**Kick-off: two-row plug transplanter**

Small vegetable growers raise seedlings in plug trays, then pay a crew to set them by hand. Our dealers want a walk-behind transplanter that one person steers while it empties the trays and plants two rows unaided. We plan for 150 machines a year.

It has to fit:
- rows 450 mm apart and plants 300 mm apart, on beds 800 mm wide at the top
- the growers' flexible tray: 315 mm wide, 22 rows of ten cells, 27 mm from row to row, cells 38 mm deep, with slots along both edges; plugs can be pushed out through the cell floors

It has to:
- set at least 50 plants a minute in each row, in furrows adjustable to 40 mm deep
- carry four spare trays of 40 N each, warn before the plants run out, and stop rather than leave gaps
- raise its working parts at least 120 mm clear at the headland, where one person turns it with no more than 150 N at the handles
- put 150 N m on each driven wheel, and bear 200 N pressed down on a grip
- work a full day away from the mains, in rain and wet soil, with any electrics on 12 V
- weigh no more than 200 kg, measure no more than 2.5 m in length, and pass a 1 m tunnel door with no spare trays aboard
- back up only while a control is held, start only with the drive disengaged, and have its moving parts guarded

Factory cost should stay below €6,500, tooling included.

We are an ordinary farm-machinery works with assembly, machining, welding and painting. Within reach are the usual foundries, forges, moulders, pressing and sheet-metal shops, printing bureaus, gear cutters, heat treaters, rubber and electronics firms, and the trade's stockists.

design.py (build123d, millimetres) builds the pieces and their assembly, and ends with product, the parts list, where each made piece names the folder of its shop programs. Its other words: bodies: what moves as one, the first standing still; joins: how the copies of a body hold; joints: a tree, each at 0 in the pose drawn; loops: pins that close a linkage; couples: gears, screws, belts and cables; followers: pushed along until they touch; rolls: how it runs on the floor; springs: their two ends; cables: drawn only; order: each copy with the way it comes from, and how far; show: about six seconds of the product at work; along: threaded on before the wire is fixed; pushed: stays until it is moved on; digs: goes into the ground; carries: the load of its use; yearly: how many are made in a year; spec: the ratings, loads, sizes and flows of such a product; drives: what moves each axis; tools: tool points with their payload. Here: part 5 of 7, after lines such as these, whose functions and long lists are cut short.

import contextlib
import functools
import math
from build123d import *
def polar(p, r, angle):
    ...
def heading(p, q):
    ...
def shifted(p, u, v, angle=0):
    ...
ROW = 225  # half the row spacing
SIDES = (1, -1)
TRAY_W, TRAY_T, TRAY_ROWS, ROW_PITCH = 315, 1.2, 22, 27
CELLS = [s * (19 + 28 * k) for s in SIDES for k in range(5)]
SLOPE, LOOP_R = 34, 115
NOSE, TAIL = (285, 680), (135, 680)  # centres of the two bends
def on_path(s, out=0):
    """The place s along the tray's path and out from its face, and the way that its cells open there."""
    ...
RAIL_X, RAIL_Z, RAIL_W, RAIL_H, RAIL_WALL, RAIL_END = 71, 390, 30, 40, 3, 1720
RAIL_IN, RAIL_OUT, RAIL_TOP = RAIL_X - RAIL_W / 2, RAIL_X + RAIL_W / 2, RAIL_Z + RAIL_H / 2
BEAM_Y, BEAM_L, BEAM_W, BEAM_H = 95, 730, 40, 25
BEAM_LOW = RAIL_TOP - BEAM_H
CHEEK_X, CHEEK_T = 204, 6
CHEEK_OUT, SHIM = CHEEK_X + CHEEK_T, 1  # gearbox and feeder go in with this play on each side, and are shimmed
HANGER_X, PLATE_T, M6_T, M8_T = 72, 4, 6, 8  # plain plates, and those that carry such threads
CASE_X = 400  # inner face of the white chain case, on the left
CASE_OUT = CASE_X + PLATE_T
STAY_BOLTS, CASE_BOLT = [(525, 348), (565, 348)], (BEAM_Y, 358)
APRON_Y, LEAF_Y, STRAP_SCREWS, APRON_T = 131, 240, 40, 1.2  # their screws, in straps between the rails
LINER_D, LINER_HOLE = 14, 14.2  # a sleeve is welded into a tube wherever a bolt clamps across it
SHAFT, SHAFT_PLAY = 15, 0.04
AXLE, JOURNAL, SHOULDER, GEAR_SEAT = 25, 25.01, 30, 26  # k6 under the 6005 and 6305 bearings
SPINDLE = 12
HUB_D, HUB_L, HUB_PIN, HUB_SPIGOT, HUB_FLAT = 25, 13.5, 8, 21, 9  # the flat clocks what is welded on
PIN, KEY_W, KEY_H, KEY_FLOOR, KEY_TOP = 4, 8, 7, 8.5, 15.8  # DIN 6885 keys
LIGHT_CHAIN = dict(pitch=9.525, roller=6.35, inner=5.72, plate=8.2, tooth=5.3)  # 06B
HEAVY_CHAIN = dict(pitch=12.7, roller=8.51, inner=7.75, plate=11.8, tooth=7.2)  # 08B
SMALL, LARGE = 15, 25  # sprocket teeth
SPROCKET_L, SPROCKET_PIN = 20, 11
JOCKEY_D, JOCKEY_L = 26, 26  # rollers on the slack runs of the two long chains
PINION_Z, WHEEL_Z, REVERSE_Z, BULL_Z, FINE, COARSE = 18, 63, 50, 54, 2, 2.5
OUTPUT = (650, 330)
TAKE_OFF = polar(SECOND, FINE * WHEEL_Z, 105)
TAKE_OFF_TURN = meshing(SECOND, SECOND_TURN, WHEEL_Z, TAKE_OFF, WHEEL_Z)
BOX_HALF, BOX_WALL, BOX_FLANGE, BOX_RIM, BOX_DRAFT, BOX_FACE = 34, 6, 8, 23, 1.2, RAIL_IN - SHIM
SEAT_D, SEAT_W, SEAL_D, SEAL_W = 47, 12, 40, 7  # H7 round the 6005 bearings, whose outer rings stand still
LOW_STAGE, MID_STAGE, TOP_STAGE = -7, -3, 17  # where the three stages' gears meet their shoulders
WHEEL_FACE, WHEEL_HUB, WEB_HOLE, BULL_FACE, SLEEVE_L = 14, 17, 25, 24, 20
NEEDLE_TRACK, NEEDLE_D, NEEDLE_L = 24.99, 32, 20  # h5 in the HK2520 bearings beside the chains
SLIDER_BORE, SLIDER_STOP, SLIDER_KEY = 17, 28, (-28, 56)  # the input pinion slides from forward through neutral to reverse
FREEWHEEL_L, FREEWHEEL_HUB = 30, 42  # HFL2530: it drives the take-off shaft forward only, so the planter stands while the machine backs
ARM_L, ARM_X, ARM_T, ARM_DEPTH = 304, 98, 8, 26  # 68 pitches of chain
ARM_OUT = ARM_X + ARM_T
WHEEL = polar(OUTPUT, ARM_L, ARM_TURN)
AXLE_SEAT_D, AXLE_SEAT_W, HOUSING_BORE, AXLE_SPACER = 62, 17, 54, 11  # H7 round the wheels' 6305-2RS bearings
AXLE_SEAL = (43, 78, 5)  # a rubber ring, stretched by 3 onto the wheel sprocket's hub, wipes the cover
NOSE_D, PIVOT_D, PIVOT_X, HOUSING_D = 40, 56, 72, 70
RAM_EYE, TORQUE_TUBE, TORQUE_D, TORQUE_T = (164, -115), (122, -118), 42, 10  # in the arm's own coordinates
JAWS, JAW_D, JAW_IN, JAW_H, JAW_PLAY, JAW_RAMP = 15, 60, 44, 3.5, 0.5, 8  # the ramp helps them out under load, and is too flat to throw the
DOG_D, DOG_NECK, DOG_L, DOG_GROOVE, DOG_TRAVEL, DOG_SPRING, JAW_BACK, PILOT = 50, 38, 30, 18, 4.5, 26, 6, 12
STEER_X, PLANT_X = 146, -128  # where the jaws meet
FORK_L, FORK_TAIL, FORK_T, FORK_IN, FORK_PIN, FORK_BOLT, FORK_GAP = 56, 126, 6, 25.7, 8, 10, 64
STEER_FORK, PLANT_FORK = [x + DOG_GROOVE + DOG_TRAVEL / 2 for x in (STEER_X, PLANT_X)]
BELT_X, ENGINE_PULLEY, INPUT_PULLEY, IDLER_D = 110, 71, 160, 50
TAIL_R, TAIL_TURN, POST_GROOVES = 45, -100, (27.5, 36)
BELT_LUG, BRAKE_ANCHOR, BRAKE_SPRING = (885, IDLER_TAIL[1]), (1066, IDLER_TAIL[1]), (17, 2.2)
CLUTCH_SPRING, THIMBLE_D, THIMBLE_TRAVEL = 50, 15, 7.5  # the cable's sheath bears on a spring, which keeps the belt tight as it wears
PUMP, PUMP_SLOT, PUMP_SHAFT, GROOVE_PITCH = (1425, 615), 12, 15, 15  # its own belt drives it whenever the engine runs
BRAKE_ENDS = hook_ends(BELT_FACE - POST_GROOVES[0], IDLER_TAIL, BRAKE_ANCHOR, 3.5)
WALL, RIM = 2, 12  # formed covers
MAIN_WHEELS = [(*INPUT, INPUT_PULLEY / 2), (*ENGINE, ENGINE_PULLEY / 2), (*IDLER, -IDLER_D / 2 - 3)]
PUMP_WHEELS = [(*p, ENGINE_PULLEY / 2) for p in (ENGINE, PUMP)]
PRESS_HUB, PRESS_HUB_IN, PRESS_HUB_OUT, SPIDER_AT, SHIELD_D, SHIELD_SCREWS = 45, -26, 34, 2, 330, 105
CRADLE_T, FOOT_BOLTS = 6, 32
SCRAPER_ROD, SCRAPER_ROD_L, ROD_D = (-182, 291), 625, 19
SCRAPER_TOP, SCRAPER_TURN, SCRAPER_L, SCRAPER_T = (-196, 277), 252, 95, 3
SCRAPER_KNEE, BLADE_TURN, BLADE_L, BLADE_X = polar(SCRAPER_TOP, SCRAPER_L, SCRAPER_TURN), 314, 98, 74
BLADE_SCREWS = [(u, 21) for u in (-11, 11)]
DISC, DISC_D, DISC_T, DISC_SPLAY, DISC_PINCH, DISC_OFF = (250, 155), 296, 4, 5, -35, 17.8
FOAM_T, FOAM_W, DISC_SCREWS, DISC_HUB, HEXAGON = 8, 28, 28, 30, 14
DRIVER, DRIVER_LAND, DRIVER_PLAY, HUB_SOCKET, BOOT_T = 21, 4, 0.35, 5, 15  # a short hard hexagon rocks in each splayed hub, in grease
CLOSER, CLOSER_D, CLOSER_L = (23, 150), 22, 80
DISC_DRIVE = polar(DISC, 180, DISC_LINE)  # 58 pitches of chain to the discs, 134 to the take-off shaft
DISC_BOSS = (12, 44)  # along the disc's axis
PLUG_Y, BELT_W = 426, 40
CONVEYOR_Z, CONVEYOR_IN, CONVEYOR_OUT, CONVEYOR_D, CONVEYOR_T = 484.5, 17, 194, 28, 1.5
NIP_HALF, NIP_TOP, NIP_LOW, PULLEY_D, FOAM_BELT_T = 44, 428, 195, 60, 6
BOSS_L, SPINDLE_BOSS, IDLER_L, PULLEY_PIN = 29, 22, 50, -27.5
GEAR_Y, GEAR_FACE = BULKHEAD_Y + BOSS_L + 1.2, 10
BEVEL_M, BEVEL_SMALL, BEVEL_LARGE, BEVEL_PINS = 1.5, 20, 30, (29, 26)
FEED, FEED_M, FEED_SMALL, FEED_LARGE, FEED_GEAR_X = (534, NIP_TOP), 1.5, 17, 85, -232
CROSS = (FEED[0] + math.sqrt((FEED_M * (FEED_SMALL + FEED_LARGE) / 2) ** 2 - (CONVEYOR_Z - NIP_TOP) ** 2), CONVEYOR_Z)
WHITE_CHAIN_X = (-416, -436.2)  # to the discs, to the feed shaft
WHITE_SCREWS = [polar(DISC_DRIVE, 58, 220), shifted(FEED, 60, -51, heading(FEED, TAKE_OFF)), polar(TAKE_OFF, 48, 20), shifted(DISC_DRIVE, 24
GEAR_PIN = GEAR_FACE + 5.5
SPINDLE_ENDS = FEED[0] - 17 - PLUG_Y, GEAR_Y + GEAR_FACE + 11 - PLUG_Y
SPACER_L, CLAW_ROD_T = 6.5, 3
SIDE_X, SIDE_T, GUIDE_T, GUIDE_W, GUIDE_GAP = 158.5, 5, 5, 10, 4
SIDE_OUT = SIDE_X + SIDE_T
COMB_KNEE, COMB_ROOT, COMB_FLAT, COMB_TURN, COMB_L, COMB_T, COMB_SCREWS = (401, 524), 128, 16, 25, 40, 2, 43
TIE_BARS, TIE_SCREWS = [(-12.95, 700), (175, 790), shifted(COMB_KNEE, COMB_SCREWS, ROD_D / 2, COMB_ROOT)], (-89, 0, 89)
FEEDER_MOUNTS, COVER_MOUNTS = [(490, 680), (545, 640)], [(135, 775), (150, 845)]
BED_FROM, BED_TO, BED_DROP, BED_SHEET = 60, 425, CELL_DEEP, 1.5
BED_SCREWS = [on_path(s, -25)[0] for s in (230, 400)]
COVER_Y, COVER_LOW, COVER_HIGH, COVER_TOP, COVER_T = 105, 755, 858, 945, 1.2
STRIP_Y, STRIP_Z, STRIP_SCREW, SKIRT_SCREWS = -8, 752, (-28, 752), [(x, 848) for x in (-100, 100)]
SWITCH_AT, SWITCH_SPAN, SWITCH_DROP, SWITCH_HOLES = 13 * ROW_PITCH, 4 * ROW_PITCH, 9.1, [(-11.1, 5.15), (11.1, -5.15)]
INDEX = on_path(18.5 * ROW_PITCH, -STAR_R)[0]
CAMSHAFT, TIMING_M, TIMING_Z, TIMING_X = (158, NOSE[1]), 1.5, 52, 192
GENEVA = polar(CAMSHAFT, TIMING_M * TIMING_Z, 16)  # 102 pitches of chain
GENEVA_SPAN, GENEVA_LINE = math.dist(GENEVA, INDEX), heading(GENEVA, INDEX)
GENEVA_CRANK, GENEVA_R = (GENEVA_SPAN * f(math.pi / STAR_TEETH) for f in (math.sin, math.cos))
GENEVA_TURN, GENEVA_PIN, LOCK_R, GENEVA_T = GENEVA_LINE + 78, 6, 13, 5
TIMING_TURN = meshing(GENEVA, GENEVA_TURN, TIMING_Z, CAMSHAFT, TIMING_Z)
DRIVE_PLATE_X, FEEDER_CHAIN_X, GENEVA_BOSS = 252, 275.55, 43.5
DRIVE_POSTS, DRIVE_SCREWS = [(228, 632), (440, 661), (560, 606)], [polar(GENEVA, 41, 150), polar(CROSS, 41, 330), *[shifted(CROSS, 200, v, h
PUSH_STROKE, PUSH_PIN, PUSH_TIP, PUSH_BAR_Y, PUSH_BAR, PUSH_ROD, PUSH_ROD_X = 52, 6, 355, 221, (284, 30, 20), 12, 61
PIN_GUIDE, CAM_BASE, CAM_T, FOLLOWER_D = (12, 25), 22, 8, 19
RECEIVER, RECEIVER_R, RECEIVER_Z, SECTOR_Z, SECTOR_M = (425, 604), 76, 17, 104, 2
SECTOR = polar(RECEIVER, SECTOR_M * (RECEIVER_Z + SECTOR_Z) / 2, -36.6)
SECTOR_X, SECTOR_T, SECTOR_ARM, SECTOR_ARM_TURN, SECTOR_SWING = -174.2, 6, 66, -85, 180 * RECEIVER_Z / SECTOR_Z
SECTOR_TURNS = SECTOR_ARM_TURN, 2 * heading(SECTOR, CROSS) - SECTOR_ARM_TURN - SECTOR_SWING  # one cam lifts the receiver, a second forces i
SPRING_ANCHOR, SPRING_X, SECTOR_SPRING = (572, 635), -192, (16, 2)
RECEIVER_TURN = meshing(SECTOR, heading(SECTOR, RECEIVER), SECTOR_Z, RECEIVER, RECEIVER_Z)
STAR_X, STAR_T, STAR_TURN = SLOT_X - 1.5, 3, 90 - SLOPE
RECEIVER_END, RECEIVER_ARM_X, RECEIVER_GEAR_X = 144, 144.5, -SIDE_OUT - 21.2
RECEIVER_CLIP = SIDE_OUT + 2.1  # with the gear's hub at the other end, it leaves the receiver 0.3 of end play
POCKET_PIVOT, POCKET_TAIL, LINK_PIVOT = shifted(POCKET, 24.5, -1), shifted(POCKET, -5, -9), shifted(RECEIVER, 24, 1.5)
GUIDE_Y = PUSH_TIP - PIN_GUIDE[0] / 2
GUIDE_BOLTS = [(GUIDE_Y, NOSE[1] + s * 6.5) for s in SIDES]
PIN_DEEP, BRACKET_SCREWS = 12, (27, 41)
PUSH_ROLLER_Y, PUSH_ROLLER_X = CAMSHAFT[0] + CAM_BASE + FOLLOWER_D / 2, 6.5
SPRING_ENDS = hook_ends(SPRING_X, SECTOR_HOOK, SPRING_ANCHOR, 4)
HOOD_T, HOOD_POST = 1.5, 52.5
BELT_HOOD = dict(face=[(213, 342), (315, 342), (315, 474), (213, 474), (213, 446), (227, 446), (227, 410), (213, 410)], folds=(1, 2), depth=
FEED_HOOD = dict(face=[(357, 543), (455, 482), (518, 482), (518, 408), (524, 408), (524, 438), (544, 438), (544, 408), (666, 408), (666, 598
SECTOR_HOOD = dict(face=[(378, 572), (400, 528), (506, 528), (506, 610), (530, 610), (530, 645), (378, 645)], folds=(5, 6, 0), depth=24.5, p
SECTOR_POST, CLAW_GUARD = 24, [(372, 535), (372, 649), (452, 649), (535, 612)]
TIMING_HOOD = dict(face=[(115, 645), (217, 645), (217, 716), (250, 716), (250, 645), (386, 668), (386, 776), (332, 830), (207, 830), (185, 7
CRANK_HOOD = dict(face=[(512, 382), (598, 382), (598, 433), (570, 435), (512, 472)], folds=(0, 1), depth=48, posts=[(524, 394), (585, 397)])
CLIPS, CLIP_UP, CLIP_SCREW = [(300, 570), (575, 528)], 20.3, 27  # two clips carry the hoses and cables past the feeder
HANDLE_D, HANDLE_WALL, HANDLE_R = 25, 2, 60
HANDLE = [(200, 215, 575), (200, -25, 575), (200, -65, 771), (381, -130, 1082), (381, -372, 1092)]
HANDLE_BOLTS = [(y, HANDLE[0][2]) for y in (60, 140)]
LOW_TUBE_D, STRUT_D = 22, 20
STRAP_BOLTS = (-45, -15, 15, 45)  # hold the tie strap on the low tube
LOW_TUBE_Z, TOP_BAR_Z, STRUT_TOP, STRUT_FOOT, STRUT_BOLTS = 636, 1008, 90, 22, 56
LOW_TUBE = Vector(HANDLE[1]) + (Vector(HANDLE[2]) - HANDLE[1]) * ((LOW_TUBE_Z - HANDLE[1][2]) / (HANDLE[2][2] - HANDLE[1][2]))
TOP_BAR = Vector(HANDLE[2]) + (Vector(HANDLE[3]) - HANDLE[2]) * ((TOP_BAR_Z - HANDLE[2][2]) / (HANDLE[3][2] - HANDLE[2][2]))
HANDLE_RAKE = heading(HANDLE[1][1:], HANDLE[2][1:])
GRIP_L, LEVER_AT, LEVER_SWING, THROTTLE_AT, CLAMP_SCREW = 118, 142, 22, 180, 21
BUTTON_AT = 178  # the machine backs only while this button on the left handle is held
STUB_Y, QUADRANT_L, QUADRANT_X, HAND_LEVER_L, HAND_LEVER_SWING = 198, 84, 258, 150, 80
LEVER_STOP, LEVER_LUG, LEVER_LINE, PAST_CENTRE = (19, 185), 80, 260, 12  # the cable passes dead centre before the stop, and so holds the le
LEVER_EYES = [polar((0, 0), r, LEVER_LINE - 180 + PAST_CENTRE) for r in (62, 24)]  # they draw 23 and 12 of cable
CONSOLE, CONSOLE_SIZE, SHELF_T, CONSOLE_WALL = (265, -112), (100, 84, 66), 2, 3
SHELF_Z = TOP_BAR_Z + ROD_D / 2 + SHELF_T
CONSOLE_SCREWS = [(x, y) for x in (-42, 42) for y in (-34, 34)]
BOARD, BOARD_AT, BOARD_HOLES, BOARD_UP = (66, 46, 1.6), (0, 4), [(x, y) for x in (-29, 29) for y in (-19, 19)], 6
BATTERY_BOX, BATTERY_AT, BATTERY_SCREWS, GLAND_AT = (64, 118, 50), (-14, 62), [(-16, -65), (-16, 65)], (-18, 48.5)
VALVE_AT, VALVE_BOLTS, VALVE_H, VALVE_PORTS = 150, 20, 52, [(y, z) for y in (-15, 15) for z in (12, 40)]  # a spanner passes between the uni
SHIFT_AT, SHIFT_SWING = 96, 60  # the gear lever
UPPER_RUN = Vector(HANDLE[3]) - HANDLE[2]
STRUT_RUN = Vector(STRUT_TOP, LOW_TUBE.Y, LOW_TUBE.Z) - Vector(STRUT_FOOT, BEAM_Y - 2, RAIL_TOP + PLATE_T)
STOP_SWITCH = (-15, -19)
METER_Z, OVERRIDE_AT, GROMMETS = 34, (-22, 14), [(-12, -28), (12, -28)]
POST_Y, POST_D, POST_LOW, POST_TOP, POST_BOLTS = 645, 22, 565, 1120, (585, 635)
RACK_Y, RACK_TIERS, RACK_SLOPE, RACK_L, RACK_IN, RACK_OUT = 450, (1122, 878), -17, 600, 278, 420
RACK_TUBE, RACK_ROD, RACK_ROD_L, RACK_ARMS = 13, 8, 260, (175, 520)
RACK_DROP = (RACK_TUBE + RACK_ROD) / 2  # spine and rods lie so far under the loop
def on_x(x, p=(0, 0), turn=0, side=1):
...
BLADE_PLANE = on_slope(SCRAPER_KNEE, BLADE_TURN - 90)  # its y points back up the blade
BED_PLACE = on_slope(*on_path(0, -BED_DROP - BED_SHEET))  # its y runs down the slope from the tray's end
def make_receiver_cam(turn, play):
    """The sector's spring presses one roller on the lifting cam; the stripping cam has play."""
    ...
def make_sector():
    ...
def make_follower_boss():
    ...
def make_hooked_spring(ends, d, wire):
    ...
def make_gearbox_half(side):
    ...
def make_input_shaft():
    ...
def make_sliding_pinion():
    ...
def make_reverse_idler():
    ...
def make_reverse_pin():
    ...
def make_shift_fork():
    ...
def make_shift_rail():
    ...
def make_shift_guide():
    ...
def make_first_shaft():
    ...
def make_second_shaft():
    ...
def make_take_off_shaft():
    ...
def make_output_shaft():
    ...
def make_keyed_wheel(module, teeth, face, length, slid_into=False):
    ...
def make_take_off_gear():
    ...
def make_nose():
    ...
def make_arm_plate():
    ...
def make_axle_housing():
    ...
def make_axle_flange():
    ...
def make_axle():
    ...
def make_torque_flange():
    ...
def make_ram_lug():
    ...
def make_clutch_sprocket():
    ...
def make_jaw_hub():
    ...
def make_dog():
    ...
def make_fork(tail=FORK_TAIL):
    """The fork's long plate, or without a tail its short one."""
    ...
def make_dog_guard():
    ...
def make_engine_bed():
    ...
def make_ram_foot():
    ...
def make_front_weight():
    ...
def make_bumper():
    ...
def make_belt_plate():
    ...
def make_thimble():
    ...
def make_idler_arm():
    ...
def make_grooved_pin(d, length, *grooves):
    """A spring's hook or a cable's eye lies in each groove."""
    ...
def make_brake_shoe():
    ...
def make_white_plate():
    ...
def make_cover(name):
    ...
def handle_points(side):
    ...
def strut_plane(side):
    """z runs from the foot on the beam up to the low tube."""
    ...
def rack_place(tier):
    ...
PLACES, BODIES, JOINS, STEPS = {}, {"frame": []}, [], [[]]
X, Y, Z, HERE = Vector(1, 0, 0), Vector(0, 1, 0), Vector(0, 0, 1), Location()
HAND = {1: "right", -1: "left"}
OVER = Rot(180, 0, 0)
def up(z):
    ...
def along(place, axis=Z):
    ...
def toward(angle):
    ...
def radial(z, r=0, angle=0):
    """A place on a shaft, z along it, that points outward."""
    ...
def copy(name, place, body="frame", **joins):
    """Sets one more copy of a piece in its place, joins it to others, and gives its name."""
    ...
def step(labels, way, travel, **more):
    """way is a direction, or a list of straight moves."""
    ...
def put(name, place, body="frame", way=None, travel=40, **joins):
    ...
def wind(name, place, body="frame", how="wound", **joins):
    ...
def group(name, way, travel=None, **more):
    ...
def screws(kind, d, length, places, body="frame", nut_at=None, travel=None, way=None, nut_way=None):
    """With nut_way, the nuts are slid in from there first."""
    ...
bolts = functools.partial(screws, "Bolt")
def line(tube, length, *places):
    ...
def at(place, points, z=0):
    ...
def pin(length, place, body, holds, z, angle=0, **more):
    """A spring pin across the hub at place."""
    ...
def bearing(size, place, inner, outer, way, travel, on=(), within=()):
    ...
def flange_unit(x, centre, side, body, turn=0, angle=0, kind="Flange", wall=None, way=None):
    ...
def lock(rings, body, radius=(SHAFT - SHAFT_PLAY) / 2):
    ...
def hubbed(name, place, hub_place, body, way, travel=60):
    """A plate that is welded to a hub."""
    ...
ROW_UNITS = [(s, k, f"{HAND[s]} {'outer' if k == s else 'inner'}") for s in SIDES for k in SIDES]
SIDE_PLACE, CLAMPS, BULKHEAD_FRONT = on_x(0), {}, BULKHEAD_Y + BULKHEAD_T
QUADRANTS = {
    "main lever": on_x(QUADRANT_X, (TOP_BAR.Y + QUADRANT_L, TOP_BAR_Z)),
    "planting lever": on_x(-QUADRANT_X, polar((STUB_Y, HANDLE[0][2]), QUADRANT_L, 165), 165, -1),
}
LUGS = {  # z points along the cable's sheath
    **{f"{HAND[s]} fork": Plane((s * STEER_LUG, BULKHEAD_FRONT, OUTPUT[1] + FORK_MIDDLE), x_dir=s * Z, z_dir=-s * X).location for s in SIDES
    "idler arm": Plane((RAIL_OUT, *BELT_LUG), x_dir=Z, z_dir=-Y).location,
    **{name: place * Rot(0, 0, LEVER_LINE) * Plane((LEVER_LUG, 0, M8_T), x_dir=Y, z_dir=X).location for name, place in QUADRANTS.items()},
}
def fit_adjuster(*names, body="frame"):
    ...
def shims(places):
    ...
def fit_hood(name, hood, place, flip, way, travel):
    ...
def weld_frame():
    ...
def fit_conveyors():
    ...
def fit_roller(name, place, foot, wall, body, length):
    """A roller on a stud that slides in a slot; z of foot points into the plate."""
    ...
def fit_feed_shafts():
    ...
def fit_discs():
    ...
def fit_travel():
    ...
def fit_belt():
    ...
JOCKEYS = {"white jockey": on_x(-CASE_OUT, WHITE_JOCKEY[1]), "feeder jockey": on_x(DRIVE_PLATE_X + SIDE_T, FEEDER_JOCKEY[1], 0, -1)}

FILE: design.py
def fit_white_case():
    body, hub = "take-off extension", on_x(PLANT_X, TAKE_OFF, TAKE_OFF_TURN)
    jaw = put("Jaw hub", hub, body, [-X * (PILOT + JAW_H + 4), Y * 80])
    shaft = put("Take-off extension", SIDE_PLACE * Pos(*TAKE_OFF), body, -X, 330)
    pin(30, hub, body, [jaw, shaft], -24)
    with group("white plate", -X, 80):
        put("White plate", Pos(-CASE_OUT, 0, 0))
        rings = {name: flange_unit(-CASE_X, p, 1, name, 90) for name, p in ((body, TAKE_OFF), ("feed shaft", FEED), ("disc countershaft", DISC_DRIVE))}
        fit_roller("Jockey roller", JOCKEYS["white jockey"] * OVER, JOCKEYS["white jockey"], PLATE_T, "white jockey", JOCKEY_L)
    bolts(8, 16, [on_x(-CASE_OUT, p, 0, -1) for p in STAY_BOLTS])
    bolts(8, 20, [on_x(-CASE_OUT, CASE_BOLT, 0, -1)], nut_at=2 * PLATE_T)
    for name, ring in rings.items():
        lock([ring], name)
    for x, chain, wheels in zip(WHITE_CHAIN_X, ("Long chain", "Short chain"), (((15, body, TAKE_OFF), (25, "disc countershaft", DISC_DRIVE)), ((15, body, TAKE_OFF), (15, "feed shaft", FEED)))):
        for teeth, name, p in wheels:
            place = on_x(x, p, 0, -1)
            pin(30, place, name, [put(f"Sprocket {teeth}", place, name, travel=45), f"{name.capitalize()}-1"], SPROCKET_PIN)
        wind(chain, on_x(x), how="opened")
    put("White cover", on_x(-CASE_OUT, side=-1), travel=70)
    bolts(5, 8, [on_x(-CASE_OUT - WALL, p, 0, -1) for p in WHITE_SCREWS])


PUSHER_PLACE = on_slope((PUSH_BAR_Y, NOSE[1]), 0)
SWITCH_PLACE = BED_PLACE * Plane((CELLS[0] - 5.15, SWITCH_AT, -SWITCH_DROP), x_dir=Y, z_dir=X).location


def weld_side_plate(s):
    plate = put("Side plate", Pos(s * (SIDE_X + SIDE_T / 2) - SIDE_T / 2, 0, 0))
    for name in ("Inner guide", "Outer guide"):
        put(name, Pos(s * (SIDE_X - GUIDE_T / 2) - GUIDE_T / 2, 0, 0), way=-s * X, weld=plate)
    for name, points in (("Handle post", HANDLE_BOLTS), ("Short post", FEEDER_MOUNTS + COVER_MOUNTS), ("Long post", DRIVE_POSTS[:2] * (s > 0)), ("Hood post", TIMING_HOOD["posts"] * (s > 0)), ("Guard post", SECTOR_HOOD["posts"] * (s < 0))):
        for p in points:
            put(name, on_x(s * SIDE_OUT, p, 0, s), weld=plate)
    for p in (INDEX, RECEIVER):
        put("Bush 15x17x12", on_x(s * SIDE_OUT, p, 0, s), press=plate)
    return flange_unit(s * SIDE_OUT, CAMSHAFT, s, "camshaft", 90, wall=SIDE_T)


def build_pusher():
    guide = put("Pin guide", on_slope((GUIDE_Y, NOSE[1]), 0))
    rods = [put("Pusher rod", on_y(s * PUSH_ROD_X, PUSH_TIP, NOSE[1], 0, -1), press=guide) for s in SIDES]
    step([copy("Pusher spring", on_y(s * PUSH_ROD_X, PUSH_BAR_Y + PUSH_BAR[1] + 1, NOSE[1])) for s in SIDES], -Y, 135)
    with group("pusher bar", -Y, 140):
        bar = put("Pusher bar", PUSHER_PLACE, "pusher")
        step([copy("Pusher pin", PUSHER_PLACE * Pos(x, 0, PUSH_BAR[1] - PIN_DEEP), "pusher", press=bar) for x in CELLS], Y, 20)
        for end, way in ((OVER, -Y), (up(PUSH_BAR[1]), Y)):
            step([copy("Bush 12x14x12", PUSHER_PLACE * Pos(s * PUSH_ROD_X, 0) * end, "pusher", press=bar) for s in SIDES], way, 20)
        put("Roller bracket", up(NOSE[1]), "pusher", -Y)
        bolts(5, 12, [on_y(x, PUSH_BAR_Y - PLATE_T, NOSE[1], 0, -1) for x in BRACKET_SCREWS], "pusher")
        put("Cam follower", on_x(PUSH_ROLLER_X, (PUSH_ROLLER_Y, NOSE[1]), 0, -1), "pusher")
        put("Spacer", on_x(PUSH_ROLLER_X + PLATE_T, (PUSH_ROLLER_Y, NOSE[1])), "pusher", travel=18)
        put("Nut M8", on_x(PUSH_ROLLER_X + PLATE_T + SPACER_L, (PUSH_ROLLER_Y, NOSE[1])), "pusher", travel=12)
    for s, guide in zip(SIDES, rods):
        put("E-clip 8", on_y(s * PUSH_ROD_X, PUSH_BAR_Y - 1.52, NOSE[1], 0, -1), way=-Z, travel=15, snap=guide)

def build_feeder():
    with group("left side plate", Z):
        rings = [weld_side_plate(-1)]
    bars = [on_x(0, p, turn) for p, turn in zip(TIE_BARS, (0, 0, COMB_ROOT - 90))]
    step([copy("Tie bar", place) for place in bars], X, 20)
    with group("pusher", X, 20):
        build_pusher()
    with group("right side plate", X, 20):
        rings.append(weld_side_plate(1))
    for s in SIDES:
        bolts(8, 16, [on_x(s * SIDE_OUT, p, 0, s) for p in TIE_BARS])
        screws("Cap screw", 6, 16, [on_x(s * SIDE_OUT, p, 0, s) for p in GUIDE_BOLTS])
    hub, gear = on_x(-CAM_T / 2, CAMSHAFT, 0, -1), on_x(TIMING_X, CAMSHAFT, TIMING_TURN)
    cam = hubbed("Pusher cam", on_x(-CAM_T / 2, CAMSHAFT), hub, "camshaft", toward(135), 220)
    shaft = put("Camshaft", on_x(0, CAMSHAFT), "camshaft", X, 410)
    lock(rings, "camshaft")
    pin(24, hub, "camshaft", [cam, shaft], HUB_PIN, 180)
    pin(30, gear, "camshaft", [put("Timing gear", gear, "camshaft"), shaft], GEAR_PIN, 180)

    stars = [on_x(s * STAR_X, INDEX, STAR_TURN, -s) for s in SIDES]
    hubs = [hubbed("Star wheel", place, place, "index shaft", Z, 150) for place in stars]
    shaft = put("Index shaft", on_x(0, INDEX), "index shaft", X, 390)
    wheel = on_x(TIMING_X - 1, INDEX, GENEVA_LINE + 180)
    for place, hub in (*zip(stars, hubs), (wheel, hubbed("Geneva wheel", wheel, wheel, "index shaft", X))):
        pin(24, place, "index shaft", [hub, shaft], HUB_PIN, 180 * (place is wheel))

    put("Comb", HERE, way=toward(COMB_ROOT - 90), travel=100)
    bolts(5, 16, [bars[2] * radial(x, ROD_D / 2 + COMB_T) for x in TIE_SCREWS[::2]])
    place, gear = on_x(0, RECEIVER), on_x(RECEIVER_GEAR_X, RECEIVER, RECEIVER_TURN)
    arms, link = [on_x(s * RECEIVER_ARM_X, RECEIVER, 0, -s) for s in SIDES], RECEIVER_ARM_X + PLATE_T + 0.3
    with group("receiver", Y, 160):
        put("Receiver", SIDE_PLACE, "pockets")
        hubs = [hubbed("Receiver arm", Pos(s * (RECEIVER_ARM_X + PLATE_T / 2) - PLATE_T / 2, 0, 0), arm, "receiver", s * X, 25) for s, arm in zip(SIDES, arms)]
        put("Receiver link", Pos(link, 0, 0), "receiver link", X, 10)
    put("Spacer", on_x(SIDE_X - SPACER_L, LINK_PIVOT), way=Y)
    put("Dowel 8x16", on_x(link, LINK_PIVOT), travel=20, press="Side plate-2")
    pinion = put("Receiver gear", gear, "receiver", -X)
    shaft = put("Receiver shaft", place, "receiver", X, 370)
    pin(24, gear, "receiver", [pinion, shaft], GEAR_PIN)
    for arm, hub in zip(arms, hubs):
        pin(24, arm, "receiver", [hub, shaft], HUB_PIN)
    put("Shim 15", on_x(RECEIVER_CLIP - 1, RECEIVER), "receiver", travel=10)
    put("Circlip 15", on_x(RECEIVER_CLIP + 0.05, RECEIVER), "receiver", travel=8, snap=shaft)
    fit_hood("Sector hood", SECTOR_HOOD, on_x(-SIDE_OUT - SECTOR_POST - HOOD_T, side=-1), -1, -X, 40)

    with group("tray bed", along(BED_PLACE), 100):
        bed = put("Tray bed", BED_PLACE)
        for x in (s * (x + 14) for s in SIDES for x in CELLS[:4]):
            put("Bed rib", BED_PLACE * Pos(x, (BED_FROM + BED_TO) / 2, -2) * Rot(90, 0, 0), way=-along(BED_PLACE), weld=bed)
        put("Switch plate", SWITCH_PLACE * up(13.3), way=-along(BED_PLACE), weld=bed)
        for switch in at(SWITCH_PLACE, [(0, 0), (SWITCH_SPAN, 0)]):
            put("Shortage switch", switch, way=-along(BED_PLACE))
            screws("Cap screw", 3, 14, [place * OVER for place in at(switch, SWITCH_HOLES)])
    put("Exit strip", HERE, way=-Y)
    for s in SIDES:
        bolts(5, 8, [on_x(s * (SIDE_X - BED_SHEET), p, 0, -s) for p in BED_SCREWS])
        bolts(5, 8, [on_x(s * (SIDE_X - 2), STRIP_SCREW, 0, -s)])


def fit_feeder():
    put("Leaf plate", HERE, travel=60)
    put("Apron", HERE, travel=80)
    bolts(5, 10, [Pos(s * STRAP_SCREWS, y, RAIL_TOP + APRON_T) for s in SIDES for y in (APRON_Y, LEAF_Y)])
    with group("feeder", toward(heading(SECTOR, RECEIVER)), 400):
        build_feeder()
    for s in SIDES:
        shims(on_x(s * (CHEEK_X - SHIM), p, 0, s) for p in FEEDER_MOUNTS)
        bolts(8, 20, [on_x(s * CHEEK_OUT, p, 0, s) for p in FEEDER_MOUNTS])
    face, geneva = DRIVE_PLATE_X + SIDE_T, on_x(TIMING_X, GENEVA, GENEVA_TURN)
    with group("drive plate", X, 100):
        plate = put("Drive plate", Pos(DRIVE_PLATE_X, 0, 0))
        put("Claw guard", HERE, way=-X, weld=plate)
        boss = put("Geneva boss", on_x(face, GENEVA, 0, -1), weld=plate)
        for x, s in ((face, 1), (face - GENEVA_BOSS, -1)):
            put("Bush 15x17x12", on_x(x, GENEVA, 0, s), press=boss)
        fit_roller("Jockey roller", JOCKEYS["feeder jockey"] * OVER, JOCKEYS["feeder jockey"], SIDE_T, "feeder jockey", JOCKEY_L)
        with group("Geneva shaft", -X, 100):
            shaft = put("Geneva shaft", geneva, "Geneva shaft")
            gear = put("Geneva gear", geneva, "Geneva shaft", travel=100)
            pin(30, geneva, "Geneva shaft", [gear, shaft], GEAR_PIN, 180)
            put("Dowel 6x16", geneva * Pos(GENEVA_CRANK, 0, GEAR_FACE - 16), "Geneva shaft", -X, press=gear)
    bolts(8, 20, [on_x(face, p) for p in DRIVE_POSTS])
    for body, p, turn in (("Geneva shaft", GENEVA, GENEVA_TURN), ("conveyor shaft", CROSS, 0)):
        place = on_x(FEEDER_CHAIN_X, p, turn, -1)
        pin(30, place, body, [put("Sprocket 15", place, body, X), f"{body.capitalize()}-1"], SPROCKET_PIN)
    wind("Feeder chain", on_x(FEEDER_CHAIN_X), how="opened")
    put("Feeder chain cover", on_x(face))
    bolts(5, 8, [on_x(face + WALL, p) for p in DRIVE_SCREWS])
    fit_hood("Timing hood", TIMING_HOOD, on_x(SIDE_OUT + HOOD_POST + HOOD_T), 1, Z, 260)
    for place, wall, nut_way in zip(CLIP_PLACES, (SIDE_T, CHEEK_T), (None, Z)):
        put("P-clip", place, way=-Y, travel=5)
        bolts(6, 16, [place * Pos(CLIP_SCREW, 0, 2.2)], nut_at=wall + 2.2, nut_way=nut_way)
    with group("red cover", [-Y * 20, toward(180 - SLOPE) * 300]):
        put("Red cover", HERE)
        put("Skirt", Pos(0, COVER_Y + COVER_T, 0), way=Y)
        bolts(5, 10, [on_y(x, COVER_Y, z, 0, -1) for x, z in SKIRT_SCREWS], nut_at=COVER_T + 2)
    for s in SIDES:
        bolts(8, 16, [on_x(s * (CHEEK_X - SHIM + COVER_T), p, 0, s) for p in COVER_MOUNTS])


def fit_press_wheels():
    with group("press frame", [-Z * 5, -Y * 400]):
        bar, stubs = put("Scraper rod", on_x(0, SCRAPER_ROD)), {}
        for s in SIDES:
            row = Pos(s * ROW, 0, 0)
            cradle = put("Cradle", row, way=s * X, travel=100, weld=bar)
            put("Cradle foot", Pos(s * ROW, BEAM_Y, BEAM_LOW), weld=cradle)
            put("Scraper bracket", row, way=-Y, weld=cradle)
            for k in SIDES:
                stubs[s, k] = put("Stub axle", press_place(s * ROW, k) * Rot(0, 0, 180 * (k < 0)), weld=cradle)
        for s, k, name in ROW_UNITS:
            blade = Pos(s * ROW + k * BLADE_X, 0, 0) * BLADE_PLANE
            put("Scraper blade", blade * up(-1) * Rot(0, 180 * (k < 0), 0), way=-along(blade))
            bolts(5, 12, [blade * Pos(u, -v, SCRAPER_T) for u, v in BLADE_SCREWS], nut_at=SCRAPER_T + 2)
        for s, k, name in ROW_UNITS:
            place, body = press_place(s * ROW, k), f"{name} press wheel"
            with group(body, along(place), 70):
                spider = put("Spider", place * up(SPIDER_AT), body)
                put("Hoop", place, body, weld=spider)
                hub = put("Press hub", place, body, weld=spider)
                for z, way in ((PRESS_HUB_IN, -1), (PRESS_HUB_OUT - 11, 1)):
                    bearing(6202, place * up(z), "frame", body, way * along(place), 20, within=hub)
                put("Shield", place * up(SPIDER_AT - 3), body, -along(place))
                bolts(4, 8, [screw * OVER for screw in at(place, shield_screws(), SPIDER_AT - 3)], body)
            put("Circlip 15", place * up(PRESS_HUB_OUT + 0.1), travel=8, snap=stubs[s, k])
    for s in SIDES:
        put("Tube plug 19", on_x(s * SCRAPER_ROD_L / 2, SCRAPER_ROD, 0, s), travel=13, press=bar)
    bolts(8, 35, [Pos(s * ROW + k * FOOT_BOLTS, BEAM_Y, RAIL_TOP) for s, k, _ in ROW_UNITS])


def on_grip(side, forward):
    """A place on the handle's last run: y forward along it, z up."""
    end, way = Vector(handle_points(side)[-1]), (Vector(HANDLE[3]) - HANDLE[4]).normalized()
    return Plane(end + way * forward, x_dir=X, z_dir=X.cross(way)).location


def on_run(side, part):
    """A place on the handle's long run: z up along it, x to the rear."""
    start, end = map(Vector, handle_points(side)[2:4])
    way = (end - start).normalized()
    return Plane(start + (end - start) * part, x_dir=way * way.Y - Y, z_dir=way).location


LEVERS = {name: place * up(M8_T) * Rot(0, 0, turn) for (name, place), turn in zip(QUADRANTS.items(), (0, -HAND_LEVER_SWING))}
TIES = {"Bundle tie": [on_run(1, 0.2)], "Handle tie": [on_run(1, 0.55), on_run(-1, 0.55), on_run(-1, 0.2)], "Bar tie": [on_x(x, (TOP_BAR.Y, TOP_BAR_Z), -90) for x in (-200, 0, 170)]}
CLIP_PLACES = [on_x(x, p, -90 * s, s) for s, x, p in zip(SIDES, (SIDE_OUT, CHEEK_X), CLIPS)]
VALVE_PLACE = on_x(HANDLE[0][0] + HANDLE_D / 2 + PLATE_T, shifted(HANDLE[1][1:], VALVE_AT, -18, HANDLE_RAKE), HANDLE_RAKE + 90)
UNIONS = [VALVE_PLACE * Pos(-21, y, z) * Plane(origin=(0, 0, 0), x_dir=Y, z_dir=-X).location for y, z in VALVE_PORTS]
SHIFT_PLACE = on_x(HANDLE[0][0] + HANDLE_D / 2 + PLATE_T, shifted(HANDLE[1][1:], SHIFT_AT, 0, HANDLE_RAKE), HANDLE_RAKE + 180)
BATTERY_PLACE = on_slope(shifted(HANDLE[1][1:], BATTERY_AT[1], HANDLE_D / 2, HANDLE_RAKE), HANDLE_RAKE + 90, BATTERY_AT[0] - HANDLE[0][0])
FUSE_PLACE = BATTERY_PLACE * Pos(*BATTERY_SCREWS[0]) * Rot(0, 180, 0)
CONSOLE_PLACE = Pos(*CONSOLE, SHELF_Z)


def weld_handles():
    low = put("Low tube", on_x(0, (LOW_TUBE.Y, LOW_TUBE_Z), HANDLE_RAKE))
    top = put("Top bar", on_x(0, (TOP_BAR.Y, TOP_BAR_Z), heading((0, 0), (UPPER_RUN.Y, UPPER_RUN.Z))))
    right, left = [put(f"{HAND[s].capitalize()} handle", HERE, way=s * X, weld=[low, top]) for s in SIDES]
    for s, handle in zip(SIDES, (right, left)):
        line(handle, HANDLE_D, *[on_x(s * HANDLE[0][0], p, 0, s) for p in HANDLE_BOLTS])
    struts = [put(f"{HAND[s].capitalize()} strut", strut_plane(s).location, way=Vector(0, -STRUT_RUN.Y, -STRUT_RUN.Z).normalized(), weld=low) for s in SIDES]
    put("Strut foot", Pos(0, BEAM_Y, RAIL_TOP), way=-Z, weld=struts)
    put("Tie strap", Pos(0, TIE_BARS[0][0] - ROD_D / 2, 0), way=Y)
    bolts(5, 30, [on_y(x, LOW_TUBE.Y - LOW_TUBE_D / 2, LOW_TUBE_Z, 0, -1) for x in STRAP_BOLTS])
    stub = put("Stub tube", on_x(-HANDLE[0][0], (STUB_Y, HANDLE[0][2]), 0, -1), weld=left)
    for (name, place), tube in zip(QUADRANTS.items(), (top, stub)):
        quadrant = put("Quadrant", place, way=along(place, X), weld=tube)
        put("Cable lug", LUGS[name], way=along(place), weld=quadrant)
        fit_adjuster(name)
    put("Tube plug 19", on_x(-QUADRANT_X - 18, (STUB_Y, HANDLE[0][2]), 0, -1), travel=13, press=stub)
    put("Shelf", CONSOLE_PLACE, weld=top)
    for place in (VALVE_PLACE, SHIFT_PLACE):
        put("Valve plate", place * up(-PLATE_T), weld=right)
    put("Battery plate", BATTERY_PLACE, weld=left)
    return right, left


def fit_handles():
    with group("handles", -Y, 400):
        handles = weld_handles()
    bolts(8, 40, [Pos(s * STRUT_BOLTS, BEAM_Y, RAIL_TOP + PLATE_T) for s in SIDES], nut_at=PLATE_T + BEAM_H)
    bolts(5, 16, [on_y(0, TIE_BARS[0][0] - ROD_D / 2 - PLATE_T, TIE_BARS[0][1], 0, -1)])
    for s, handle in zip(SIDES, handles):
        bolts(8, 35, [on_x(s * (HANDLE[0][0] + HANDLE_D / 2), p, 0, s) for p in HANDLE_BOLTS])
        back = -along(on_grip(s, 0), Y)
        if s > 0:
            step([copy("Throttle", on_grip(s, THROTTLE_AT), clamp=handle), copy("Throttle lever", on_grip(s, THROTTLE_AT), "throttle")], back, 200)
            screws("Cap screw", 5, 16, [on_grip(s, THROTTLE_AT) * radial(-CLAMP_SCREW, 8)])
        else:
            put("Reverse button", on_grip(s, BUTTON_AT), way=back, travel=200, clamp=handle)
            screws("Cap screw", 5, 16, [on_grip(s, BUTTON_AT) * radial(CLAMP_SCREW, 8)])
        step([copy("Lever holder", on_grip(s, LEVER_AT), clamp=handle), copy("Steering lever", on_grip(s, LEVER_AT), f"{HAND[s]} lever")], back, 180)
        screws("Cap screw", 5, 16, [on_grip(s, LEVER_AT) * radial(CLAMP_SCREW, 8)])
        put("Grip", on_grip(s, 0) * Rot(90, 0, 0), travel=130, press=handle)
    for k, (body, lever) in enumerate(LEVERS.items()):
        put("Dowel 8x16", QUADRANTS[body] * Pos(*polar((0, 0), *LEVER_STOP)), press=f"Quadrant-{k + 1}")
        with group(body, along(lever), 10):
            bar = put("Hand lever", lever, body)
            put("Eye pin", lever * Pos(*LEVER_EYES[k]), body, weld=bar)
        put("Wave washer M8", lever * up(5), travel=10)
        bolts(8, 25, [lever * up(5.5)])
        put("Lock nut M8", QUADRANTS[body] * OVER, travel=15)
        put("Knob", lever * Pos(0, HAND_LEVER_L - 25, 2.5) * Rot(-90, 0, 0), body, press=bar)
    step([copy("Lift valve", VALVE_PLACE), copy("Lift valve knob", VALVE_PLACE, "lift knob")], X, 20)
    step([copy("Gear control", SHIFT_PLACE), copy("Gear lever", SHIFT_PLACE * Rot(0, 0, 90 - SHIFT_SWING / 2), "gear lever")], X, 20)
    for unit in (VALVE_PLACE, SHIFT_PLACE):
        screws("Cap screw", 6, 16, [place * OVER for place in at(unit, [(0, s * VALVE_BOLTS) for s in SIDES], -PLATE_T)], way=[-X * 42, -Y * 150])
    step([copy("Hose union", place) for place in UNIONS], along(UNIONS[0]), 12)
    put("Cable gland", BATTERY_PLACE * Pos(*GLAND_AT) * OVER, travel=10)
    put("Battery", BATTERY_PLACE * Pos(0, -7.3, 3))
    put("Battery box", BATTERY_PLACE * up(3), travel=55)
    put("Fuse holder", FUSE_PLACE, travel=10)
    for place, length, wall in zip(at(BATTERY_PLACE, BATTERY_SCREWS, 6), (16, 12), (8, 6)):
        bolts(5, length, [place], nut_at=wall)
    for place in at(CONSOLE_PLACE, GROMMETS):
        put("Grommet", place, travel=10, snap="Shelf-1")
    board, (_, deep, high) = CONSOLE_PLACE * Pos(*BOARD_AT), CONSOLE_SIZE
    step([copy("Standoff M3x8", place, press="Shelf-1") for place in at(board, BOARD_HOLES, -SHELF_T)], -Z, 10)
    put("Alarm board", board * up(BOARD_UP))
    screws("Cap screw", 3, 6, at(board, BOARD_HOLES, BOARD_UP + BOARD[2]))
    put("Rocker switch", CONSOLE_PLACE * on_y(STOP_SWITCH[0], -deep / 2 - 4 - SHELF_T, STOP_SWITCH[1], 0, -1), travel=25, snap="Shelf-1")
    with group("console", Z, 50):
        box, face = put("Console", CONSOLE_PLACE), CONSOLE_PLACE * on_y(0, -deep / 2, METER_Z, 0, -1)
        step([copy("Hour meter", face, snap=box), copy("Hour meter window", face)], -Y, 30)
        put("Rocker switch", CONSOLE_PLACE * Pos(*OVERRIDE_AT, high), travel=25, snap=box)
    step([copy("Tapping screw", place * OVER) for place in at(CONSOLE_PLACE, CONSOLE_SCREWS, -SHELF_T)], -Z, 12)
    for name, places in TIES.items():
        for place in places:
            wind(name, place, how="tied", tie="Top bar-1" if name == "Bar tie" else handles[place.position.X < 0])


def fit_racks():
    for s in SIDES:
        x = CHEEK_X - HANDLE_D / 2
        with group(f"{HAND[s]} rack", Z, 150):
            post = put("Rack post", Pos(s * x, POST_Y, 0))
            line(post, HANDLE_D, *[on_x(s * x, (POST_Y, z)) for z in POST_BOLTS])
            put("Tube plug 22", Pos(s * x, POST_Y, POST_TOP), travel=13, press=post)
            for tier in RACK_TIERS:
                plane, lying = rack_place(tier), Rot(90, 0, 0)
                spine = put("Rack spine", plane * Pos(s * x, sum(RACK_ARMS) / 2, -RACK_DROP) * lying, way=along(plane, Y), travel=70, weld=post)
                rods = [put("Rack rod", plane * Pos(s * (RACK_OUT + RACK_TUBE / 2 - RACK_ROD_L / 2), y, -RACK_DROP) * Rot(0, 90, 0), way=s * X, travel=280, weld=spine) for y in RACK_ARMS]
                middle = plane * Pos(s * (RACK_IN + RACK_OUT) / 2, 0)
                loop = put("Rack loop", middle, weld=rods)
                put("Rack stop", middle * Pos(0, RACK_L, RACK_TUBE / 2), weld=loop)
        bolts(8, 40, [on_x(s * (CHEEK_X - HANDLE_D), (POST_Y, z), 0, -s) for z in POST_BOLTS], nut_at=HANDLE_D + CHEEK_T, way=[-s * X * 55, Y * 50, Z * 600])
    fit_hood("Feed hood", FEED_HOOD, on_x(-CHEEK_OUT - HOOD_POST - HOOD_T, side=-1), -1, [-X * 56, Z * 145, -X * 200], None)


def load_trays():
    thread_in = functools.partial(wind, how="threaded")
    thread_in("Tray", HERE)
    thread_in("Spent tray", HERE)
    for row in range(TRAY_ROWS + 1):
        thread_in("Seedlings", on_slope(*on_path((row + 0.5) * ROW_PITCH)))
    for s in SIDES:  # on their way down
        thread_in("Seedling", on_y(s * ROW, PLUG_Y - BELT_W / 2 + 4, NIP_TOP - 8, 0, -1))


for stage in (weld_frame, fit_conveyors, fit_feed_shafts, fit_discs, fit_travel, fit_belt, fit_white_case, fit_feeder, fit_press_wheels, fit_handles, fit_racks, load_trays):
    stage()


def copies(name, piece):
    return [place * piece for place in PLACES[name]]


if __name__ == "__main__":
    assembly = Compound(children=[
        *copies("Beam", make_beam()),  # Beam
        *copies("Liner 25", make_tube(LINER_D, 2.5, BEAM_H)),  # Liner 25
        *copies("Rail", make_rail()),  # Rail
        *copies("Liner 30", make_tube(LINER_D, 2.5, RAIL_W)),  # Liner 30
        *copies("Liner 40", make_tube(LINER_D, 2.5, RAIL_H)),  # Liner 40
        *copies("Rail strap", make_rail_strap()),  # Rail strap
        *copies("Bulkhead", make_bulkhead()),  # Bulkhead
        *copies("Outrigger", make_square_tube(CHEEK_X - RAIL_OUT)),  # Outrigger
        *copies("Cheek", make_cheek()),  # Cheek
        *copies("Hanger", make_hanger()),  # Hanger
        *copies("Spindle boss", make_boss(14, SPINDLE_BOSS, BOSS_L)),  # Spindle boss
        *copies("Hood post", make_threaded_post(HOOD_POST)),  # Hood post
        *copies("Opener lug", make_opener_lug()),  # Opener lug
        *copies("Cable lug", make_cable_lug()),  # Cable lug
        *copies("Keeper tab", make_keeper_tab()),  # Keeper tab
        *copies("Cheek post", make_threaded_post(DRIVE_PLATE_X - CHEEK_OUT)),  # Cheek post
        *copies("Stay", make_square_tube(CASE_X - M8_T - CHEEK_OUT)),  # Stay
        *copies("Stay plate", make_stay_plate()),  # Stay plate
        *copies("Shaft guard", make_shaft_guard()),  # Shaft guard
        *copies("Case bracket", make_case_bracket()),  # Case bracket
        *copies("Fork strap", make_fork_strap(CHEEK_X + PLANT_FORK)),  # Fork strap
        *copies("Cable adjuster", make_adjuster()),  # Cable adjuster
        *copies("Bush 15x17x12", make_bush(15, 17, 12, 23)),  # Bush 15x17x12
        *copies("Bush 12x14x12", make_bush(12, 14, 12, 20)),  # Bush 12x14x12
        *copies("Belt gear", make_gear(2, NIP_HALF, SPINDLE, 24)),  # Belt gear
        *copies("Outer spindle", make_spindle(SPINDLE_ENDS[1])),  # Outer spindle
        *copies("Belt pulley", make_belt_pulley()),  # Belt pulley
        *copies("Spring pin 4x24", make_spring_pin(4, 24)),  # Spring pin 4x24
        *copies("Roller stud 50", make_roller_stud(IDLER_L)),  # Roller stud 50
        *copies("Flange bolt M6x16", make_flange_bolt(6, 16)),  # Flange bolt M6x16
        *copies("Belt idler", make_idler(PULLEY_D, 3)),  # Belt idler
        *copies("Circlip 15", make_circlip(14.3, 19.5, 1)),  # Circlip 15
        *copies("Vertical belt", make_belt(NIP_TOP - NIP_LOW, PULLEY_D, FOAM_BELT_T)),  # Vertical belt
        *copies("Inner spindle", make_spindle(SPINDLE_ENDS[0])),  # Inner spindle
        *copies("Bevel pinion", make_bevel(BEVEL_SMALL, BEVEL_LARGE, SPINDLE, BEVEL_PINS[0])),  # Bevel pinion
        *copies("Conveyor roller", make_conveyor_roller()),  # Conveyor roller
        *copies("Conveyor gear", make_gear(2, CONVEYOR_IN, SPINDLE, 24)),  # Conveyor gear
        *copies("Conveyor idler", make_idler(CONVEYOR_D, 1.5)),  # Conveyor idler
        *copies("Conveyor belt", make_belt(CONVEYOR_OUT - CONVEYOR_IN, CONVEYOR_D, CONVEYOR_T)),  # Conveyor belt
        *copies("Sector", make_sector()),  # Sector
        *copies("Pivot sleeve", make_boss(10.1, 20, CHEEK_X + SECTOR_X - 0.2)),  # Pivot sleeve
        *copies("Follower boss", make_follower_boss()),  # Follower boss
        *copies("Cam follower", make_cam_follower()),  # Cam follower
        *copies("Shoulder screw 10x30", make_shoulder_screw(10, 30)),  # Shoulder screw 10x30
        *copies("Sector spring", make_hooked_spring(SPRING_ENDS, *SECTOR_SPRING)),  # Sector spring
        *copies("Shoulder screw 8x16", make_shoulder_screw(8, 16)),  # Shoulder screw 8x16
        *copies("Nut M6", make_nut(6)),  # Nut M6
        *copies("Nut M8", make_nut(8)),  # Nut M8
        *copies("Flange unit housing", make_unit_housing()),  # Flange unit housing
        *copies("Flange unit ring", make_unit_ring(SHAFT)),  # Flange unit ring
        *copies("Cap screw M6x14", make_cap_screw(6, 14)),  # Cap screw M6x14
        *copies("Bevel wheel", make_bevel(BEVEL_LARGE, BEVEL_SMALL, SHAFT, BEVEL_PINS[1])),  # Bevel wheel
        *copies("Crank", make_crank()),  # Crank
        *copies("Feed shaft", make_feed_shaft()),  # Feed shaft
        *copies("Set screw M4x4", make_set_screw(4, 4)),  # Set screw M4x4
        *copies("Feed pinion", make_gear(FEED_M, FEED_SMALL, SHAFT, 21)),  # Feed pinion
        *copies("Spring pin 4x20", make_spring_pin(4, 20)),  # Spring pin 4x20
        *copies("Spring pin 4x30", make_spring_pin(4, 30)),  # Spring pin 4x30
        *copies("Rocker shaft", make_rocker_shaft()),  # Rocker shaft
        *copies("Claw", make_claw()),  # Claw
        *copies("Claw finger", make_claw_finger()),  # Claw finger
        *copies("Washer M5", make_ring(5.3, 10, 1)),  # Washer M5
        *copies("Plug keeper", make_keeper()),  # Plug keeper
        *copies("Hub", make_hub()),  # Hub
        *copies("Lifting cam", make_receiver_cam(SECTOR_TURNS[0], -0.02)),  # Lifting cam
        *copies("Stripping cam", make_receiver_cam(SECTOR_TURNS[1], 0.4)),  # Stripping cam
        *copies("Conveyor shaft", make_conveyor_shaft()),  # Conveyor shaft
        *copies("Feed gear", make_gear(FEED_M, FEED_LARGE, SHAFT, 30)),  # Feed gear
        *copies("Shear rivet", make_shear_rivet()),  # Shear rivet
        *copies("Claw rod", make_claw_rod()),  # Claw rod
        *copies("Spacer", make_boss(8.2, 14, SPACER_L)),  # Spacer
        *copies("Shoulder screw 8x10", make_shoulder_screw(8, 10)),  # Shoulder screw 8x10
        *copies("Right belt hood", make_hood(**BELT_HOOD, flip=-1)),  # Right belt hood
        *copies("Bolt M8x12", make_bolt(8, 12)),  # Bolt M8x12
        *copies("Left belt hood", make_hood(**BELT_HOOD)),  # Left belt hood
        *copies("Feed hood", make_hood(**FEED_HOOD, flip=-1)),  # Feed hood
        *copies("Crank hood", make_hood(**CRANK_HOOD)),  # Crank hood
        *copies("Roller stud 80", make_roller_stud(CLOSER_L)),  # Roller stud 80
        *copies("Closing roller", make_plain_roller(CLOSER_D, CLOSER_L)),  # Closing roller
        *copies("Disc carrier", make_carrier()),  # Disc carrier
        *copies("Carrier foot", make_carrier_foot()),  # Carrier foot
        *copies("Disc boss", make_boss(34, 44, DISC_BOSS[1] - DISC_BOSS[0])),  # Disc boss
        *copies("Bush 30x34x26", make_bush(30, 34, 26, 42, 2)),  # Bush 30x34x26
        *copies("Disc hub", make_disc_hub()),  # Disc hub
        *copies("Planting disc", make_disc()),  # Planting disc
        *copies("Foam rim", make_ring(DISC_D - 2 * FOAM_W, DISC_D, FOAM_T)),  # Foam rim
        *copies("Disc backing", make_disc_backing()),  # Disc backing
        *copies("Bolt M5x12", make_bolt(5, 12)),  # Bolt M5x12
        *copies("Circlip 30", make_circlip(28.6, 36, 1.5)),  # Circlip 30
        *copies("Foam seal", make_ring(HEXAGON, 26, 6)),  # Foam seal
        *copies("Disc driver", make_disc_driver()),  # Disc driver
        *copies("Foam boot", make_ring(28, 48, BOOT_T)),  # Foam boot
        *copies("Opener shank", make_shank()),  # Opener shank
        *copies("Opener wing", make_wing()),  # Opener wing
        *copies("Flange bolt M8x20", make_flange_bolt(8, 20)),  # Flange bolt M8x20

        *copies("Hexagon unit housing", make_unit_housing()),  # Hexagon unit housing
        *copies("Hexagon unit ring", make_unit_ring(None)),  # Hexagon unit ring
        *copies("Sprocket 25 hexagon", make_sprocket(LARGE, None)),  # Sprocket 25 hexagon
        *copies("Sprocket 15", make_sprocket(SMALL)),  # Sprocket 15
        *copies("Disc chain", make_chain(LIGHT_CHAIN, (DISC, LARGE, DISC_PINCH), (DISC_DRIVE, SMALL, 0))),  # Disc chain
        *copies("Red chain cover", make_cover("Red chain cover")),  # Red chain cover
        *copies("Hexagon shaft", make_hexagon_shaft()),  # Hexagon shaft
        *copies("Disc countershaft", make_disc_countershaft()),  # Disc countershaft
        *copies("Bolt M5x8", make_bolt(5, 8)),  # Bolt M5x8
        *copies("Right gearbox half", make_gearbox_half(1)),  # Right gearbox half
        *copies("Shaft seal", make_seal()),  # Shaft seal
        *copies("Dowel 6x16", make_dowel(6, 16)),  # Dowel 6x16
        *copies("Bearing 6005 inner ring", make_ring(AXLE, 32, SEAT_W)),  # Bearing 6005 inner ring
        *copies("Bearing 6005 outer ring", make_ring(32.1, 47, SEAT_W, 0.3)),  # Bearing 6005 outer ring
        *copies("Input shaft", make_input_shaft()),  # Input shaft
        *copies("First shaft", make_first_shaft()),  # First shaft
        *copies("Key 8x7x16", make_key(16)),  # Key 8x7x16
        *copies("Gear 63", make_keyed_wheel(FINE, WHEEL_Z, WHEEL_FACE, WHEEL_HUB, True)),  # Gear 63
        *copies("Take-off gear", make_take_off_gear()),  # Take-off gear
        *copies("Freewheel", make_ring(NEEDLE_TRACK, NEEDLE_D, FREEWHEEL_L)),  # Freewheel
        *copies("Second shaft", make_second_shaft()),  # Second shaft
        *copies("Spacer sleeve", make_boss(AXLE + 0.1, 31, SLEEVE_L)),  # Spacer sleeve
        *copies("Take-off shaft", make_take_off_shaft()),  # Take-off shaft
        *copies("Output shaft", make_output_shaft()),  # Output shaft
        *copies("Key 8x7x25", make_key(25)),  # Key 8x7x25
        *copies("Bull gear", make_keyed_wheel(COARSE, BULL_Z, BULL_FACE, LOW_STAGE + BOX_HALF)),  # Bull gear
        *copies("Reverse gear", make_keyed_wheel(FINE, REVERSE_Z, WHEEL_FACE, LOW_STAGE + BOX_HALF)),  # Reverse gear
        *copies("Reverse pin", make_reverse_pin()),  # Reverse pin
        *copies("Reverse idler", make_reverse_idler()),  # Reverse idler
        *copies("Key 5x5x56", make_key(SLIDER_KEY[1], 5, 5)),  # Key 5x5x56
        *copies("Sliding pinion", make_sliding_pinion()),  # Sliding pinion
        *copies("Shift rail", make_shift_rail()),  # Shift rail
        *copies("Shift fork", make_shift_fork()),  # Shift fork
        *copies("Shift guide", make_shift_guide()),  # Shift guide
        *copies("Left gearbox half", make_gearbox_half(-1)),  # Left gearbox half
        *copies("Bolt M6x16", make_bolt(6, 16)),  # Bolt M6x16
        *copies("Nose", make_nose()),  # Nose
        *copies("Needle bearing", make_ring(AXLE + 0.02, NEEDLE_D, NEEDLE_L)),  # Needle bearing
        *copies("Cap screw M6x16", make_cap_screw(6, 16)),  # Cap screw M6x16
        *copies("Circlip 25", make_circlip(23.9, 30, 1.2)),  # Circlip 25
        *copies("Spring seat", make_ring(AXLE + 0.3, 42, 2)),  # Spring seat
        *copies("Dog spring", make_ring(33, 38, DOG_SPRING)),  # Dog spring
        *copies("Key 8x7x40", make_key(40)),  # Key 8x7x40
        *copies("Dog", make_dog()),  # Dog
        *copies("Pump", make_pump()),  # Pump
        *copies("Pump rotor", make_pump_rotor()),  # Pump rotor
        *copies("Breather", make_breather()),  # Breather
        *copies("Forward switch", make_forward_switch()),  # Forward switch
        *copies("Drain plug", make_screw_plug()),  # Drain plug
        *copies("Shim 8", make_ring(8, 14, SHIM)),  # Shim 8
        *copies("Bolt M8x50", make_bolt(8, 50)),  # Bolt M8x50
        *copies("Banjo", make_banjo()),  # Banjo
        *copies("Restrictor banjo", make_restrictor_banjo()),  # Restrictor banjo
        *copies("Suction banjo", make_suction_banjo()),  # Suction banjo
        *copies("Arm plate", make_arm_plate()),  # Arm plate
        *copies("Arm boss", make_boss(44, PIVOT_D, ARM_OUT - PIVOT_X)),  # Arm boss
        *copies("Axle housing", make_axle_housing()),  # Axle housing
        *copies("Axle flange", make_axle_flange()),  # Axle flange
        *copies("Take-up lug", make_cable_lug()),  # Take-up lug
        *copies("Flange bolt M8x12", make_flange_bolt(8, 12)),  # Flange bolt M8x12
        *copies("Bush 40x44x26", make_bush(40, 44, 26, 53, 2)),  # Bush 40x44x26
        *copies("Wheel axle", make_axle()),  # Wheel axle
        *copies("Bearing 6305 inner ring", make_axle_bearing_inner()),  # Bearing 6305 inner ring
        *copies("Bearing 6305 outer ring", make_axle_bearing_outer()),  # Bearing 6305 outer ring
        *copies("Axle spacer", make_boss(AXLE + 0.1, 31, AXLE_SPACER)),  # Axle spacer
        *copies("Wheel sprocket", make_wheel_sprocket()),  # Wheel sprocket
        *copies("Shim ring", make_ring(AXLE, 35, 1)),  # Shim ring
        *copies("Clutch sprocket", make_clutch_sprocket()),  # Clutch sprocket
        *copies("Plain bush", make_ring(AXLE, 28, 30)),  # Plain bush
        *copies("Wheel chain", make_chain(HEAVY_CHAIN, (OUTPUT, SMALL, 90), (WHEEL, LARGE, 0))),  # Wheel chain
        *copies("Arm cover", make_cover("Arm cover")),  # Arm cover
        *copies("Left arm cover", make_cover("Left arm cover")),  # Left arm cover
        *copies("Axle seal", make_ring(*AXLE_SEAL)),  # Axle seal
        *copies("Torque tube", make_tube(TORQUE_D, 3, 2 * (ARM_X - TORQUE_T))),  # Torque tube
        *copies("Ram lug", make_ram_lug()),  # Ram lug
        *copies("Torque flange", make_torque_flange()),  # Torque flange
        *copies("Bolt M10x20", make_bolt(10, 20)),  # Bolt M10x20
        *copies("Fork", make_fork()),  # Fork
        *copies("Fork jaw", make_fork(0)),  # Fork jaw
        *copies("Fork sleeve", make_boss(FORK_BOLT + 0.1, 18, 2 * (FORK_IN + FORK_T))),  # Fork sleeve
        *copies("Dowel 8x12", make_dowel(8, 12)),  # Dowel 8x12
        *copies("Fork base", make_fork_base()),  # Fork base
        *copies("Fork lug", make_fork_strap(CHEEK_X - M8_T - STEER_FORK)),  # Fork lug
        *copies("Shoulder screw 10x80", make_shoulder_screw(10, 80)),  # Shoulder screw 10x80
        *copies("Dog guard", make_dog_guard()),  # Dog guard
        *copies("Engine bed", make_engine_bed()),  # Engine bed
        *copies("Ram foot", make_ram_foot()),  # Ram foot
        *copies("Bumper", make_bumper()),  # Bumper
        *copies("Front weight", make_front_weight()),  # Front weight
        *copies("Strainer", make_strainer()),  # Strainer
        *copies("Bolt M8x55", make_bolt(8, 55)),  # Bolt M8x55
        *copies("Cylinder barrel", make_ram_barrel()),  # Cylinder barrel
        *copies("Cylinder rod", make_ram_rod()),  # Cylinder rod
        *copies("Depth collar", make_depth_collar()),  # Depth collar
        *copies("Clevis pin", make_clevis_pin()),  # Clevis pin
        *copies("Circlip 16", make_circlip(15.2, 20.5, 1)),  # Circlip 16
        *copies("Engine", make_engine()),  # Engine
        *copies("Engine covers", make_engine_covers()),  # Engine covers
        *copies("Fuel tank", make_engine_tank()),  # Fuel tank
        *copies("Engine shaft", make_engine_shaft()),  # Engine shaft
        *copies("Flange bolt M8x30", make_flange_bolt(8, 30)),  # Flange bolt M8x30
        *copies("Belt plate", make_belt_plate()),  # Belt plate
        *copies("Spring post", make_grooved_pin(10, 40, *POST_GROOVES)),  # Spring post
        *copies("Thimble lug", make_cable_lug(THIMBLE_D + 0.3, 12)),  # Thimble lug
        *copies("Clutch spring", make_ring(17, 22, CLUTCH_SPRING)),  # Clutch spring
        *copies("Thimble", make_thimble()),  # Thimble
        *copies("Shoulder screw 10x16", make_shoulder_screw(10, 16)),  # Shoulder screw 10x16
        *copies("Clutch switch", make_lever_switch()),  # Clutch switch
        *copies("Start interlock", make_interlock()),  # Start interlock
        *copies("Idler arm", make_idler_arm()),  # Idler arm
        *copies("Brake shoe", make_brake_shoe()),  # Brake shoe
        *copies("Brake spring", make_hooked_spring(BRAKE_ENDS, *BRAKE_SPRING)),  # Brake spring
        *copies("Bolt M8x45", make_bolt(8, 45)),  # Bolt M8x45
        *copies("Key 5x5x25", make_key(25, 5, 5)),  # Key 5x5x25
        *copies("Input pulley", make_v_pulley(INPUT_PULLEY, AXLE, KEY_W, KEY_TOP)),  # Input pulley
        *copies("Set screw M6x10", make_set_screw(6, 10)),  # Set screw M6x10
        *copies("Engine pulley", make_engine_pulley()),  # Engine pulley
        *copies("Pump pulley", make_v_pulley(ENGINE_PULLEY, PUMP_SHAFT, 5, 9.8)),  # Pump pulley
        *copies("Idler hub", make_idler_hub()),  # Idler hub
        *copies("Idler wheel", make_idler_wheel()),  # Idler wheel
        *copies("Bolt M8x25", make_bolt(8, 25)),  # Bolt M8x25
        *copies("V-belt", make_v_belt(*MAIN_WHEELS)),  # V-belt
        *copies("Pump belt", make_v_belt(*PUMP_WHEELS)),  # Pump belt
        *copies("Belt guard", make_cover("Belt guard")),  # Belt guard
        *copies("Rim", make_rim()),  # Rim
        *copies("Tyre", make_tyre()),  # Tyre
        *copies("Jaw hub", make_jaw_hub()),  # Jaw hub
        *copies("Take-off extension", make_take_off_extension()),  # Take-off extension
        *copies("White plate", make_white_plate()),  # White plate
        *copies("Roller stud 26", make_roller_stud(JOCKEY_L)),  # Roller stud 26
        *copies("Jockey roller", make_plain_roller(JOCKEY_D, JOCKEY_L)),  # Jockey roller
        *copies("Bolt M8x16", make_bolt(8, 16)),  # Bolt M8x16
        *copies("Bolt M8x20", make_bolt(8, 20)),  # Bolt M8x20
        *copies("Sprocket 25", make_sprocket(LARGE)),  # Sprocket 25
        *copies("Long chain", make_chain(LIGHT_CHAIN, (TAKE_OFF, SMALL, 0), (DISC_DRIVE, LARGE, 0))),  # Long chain
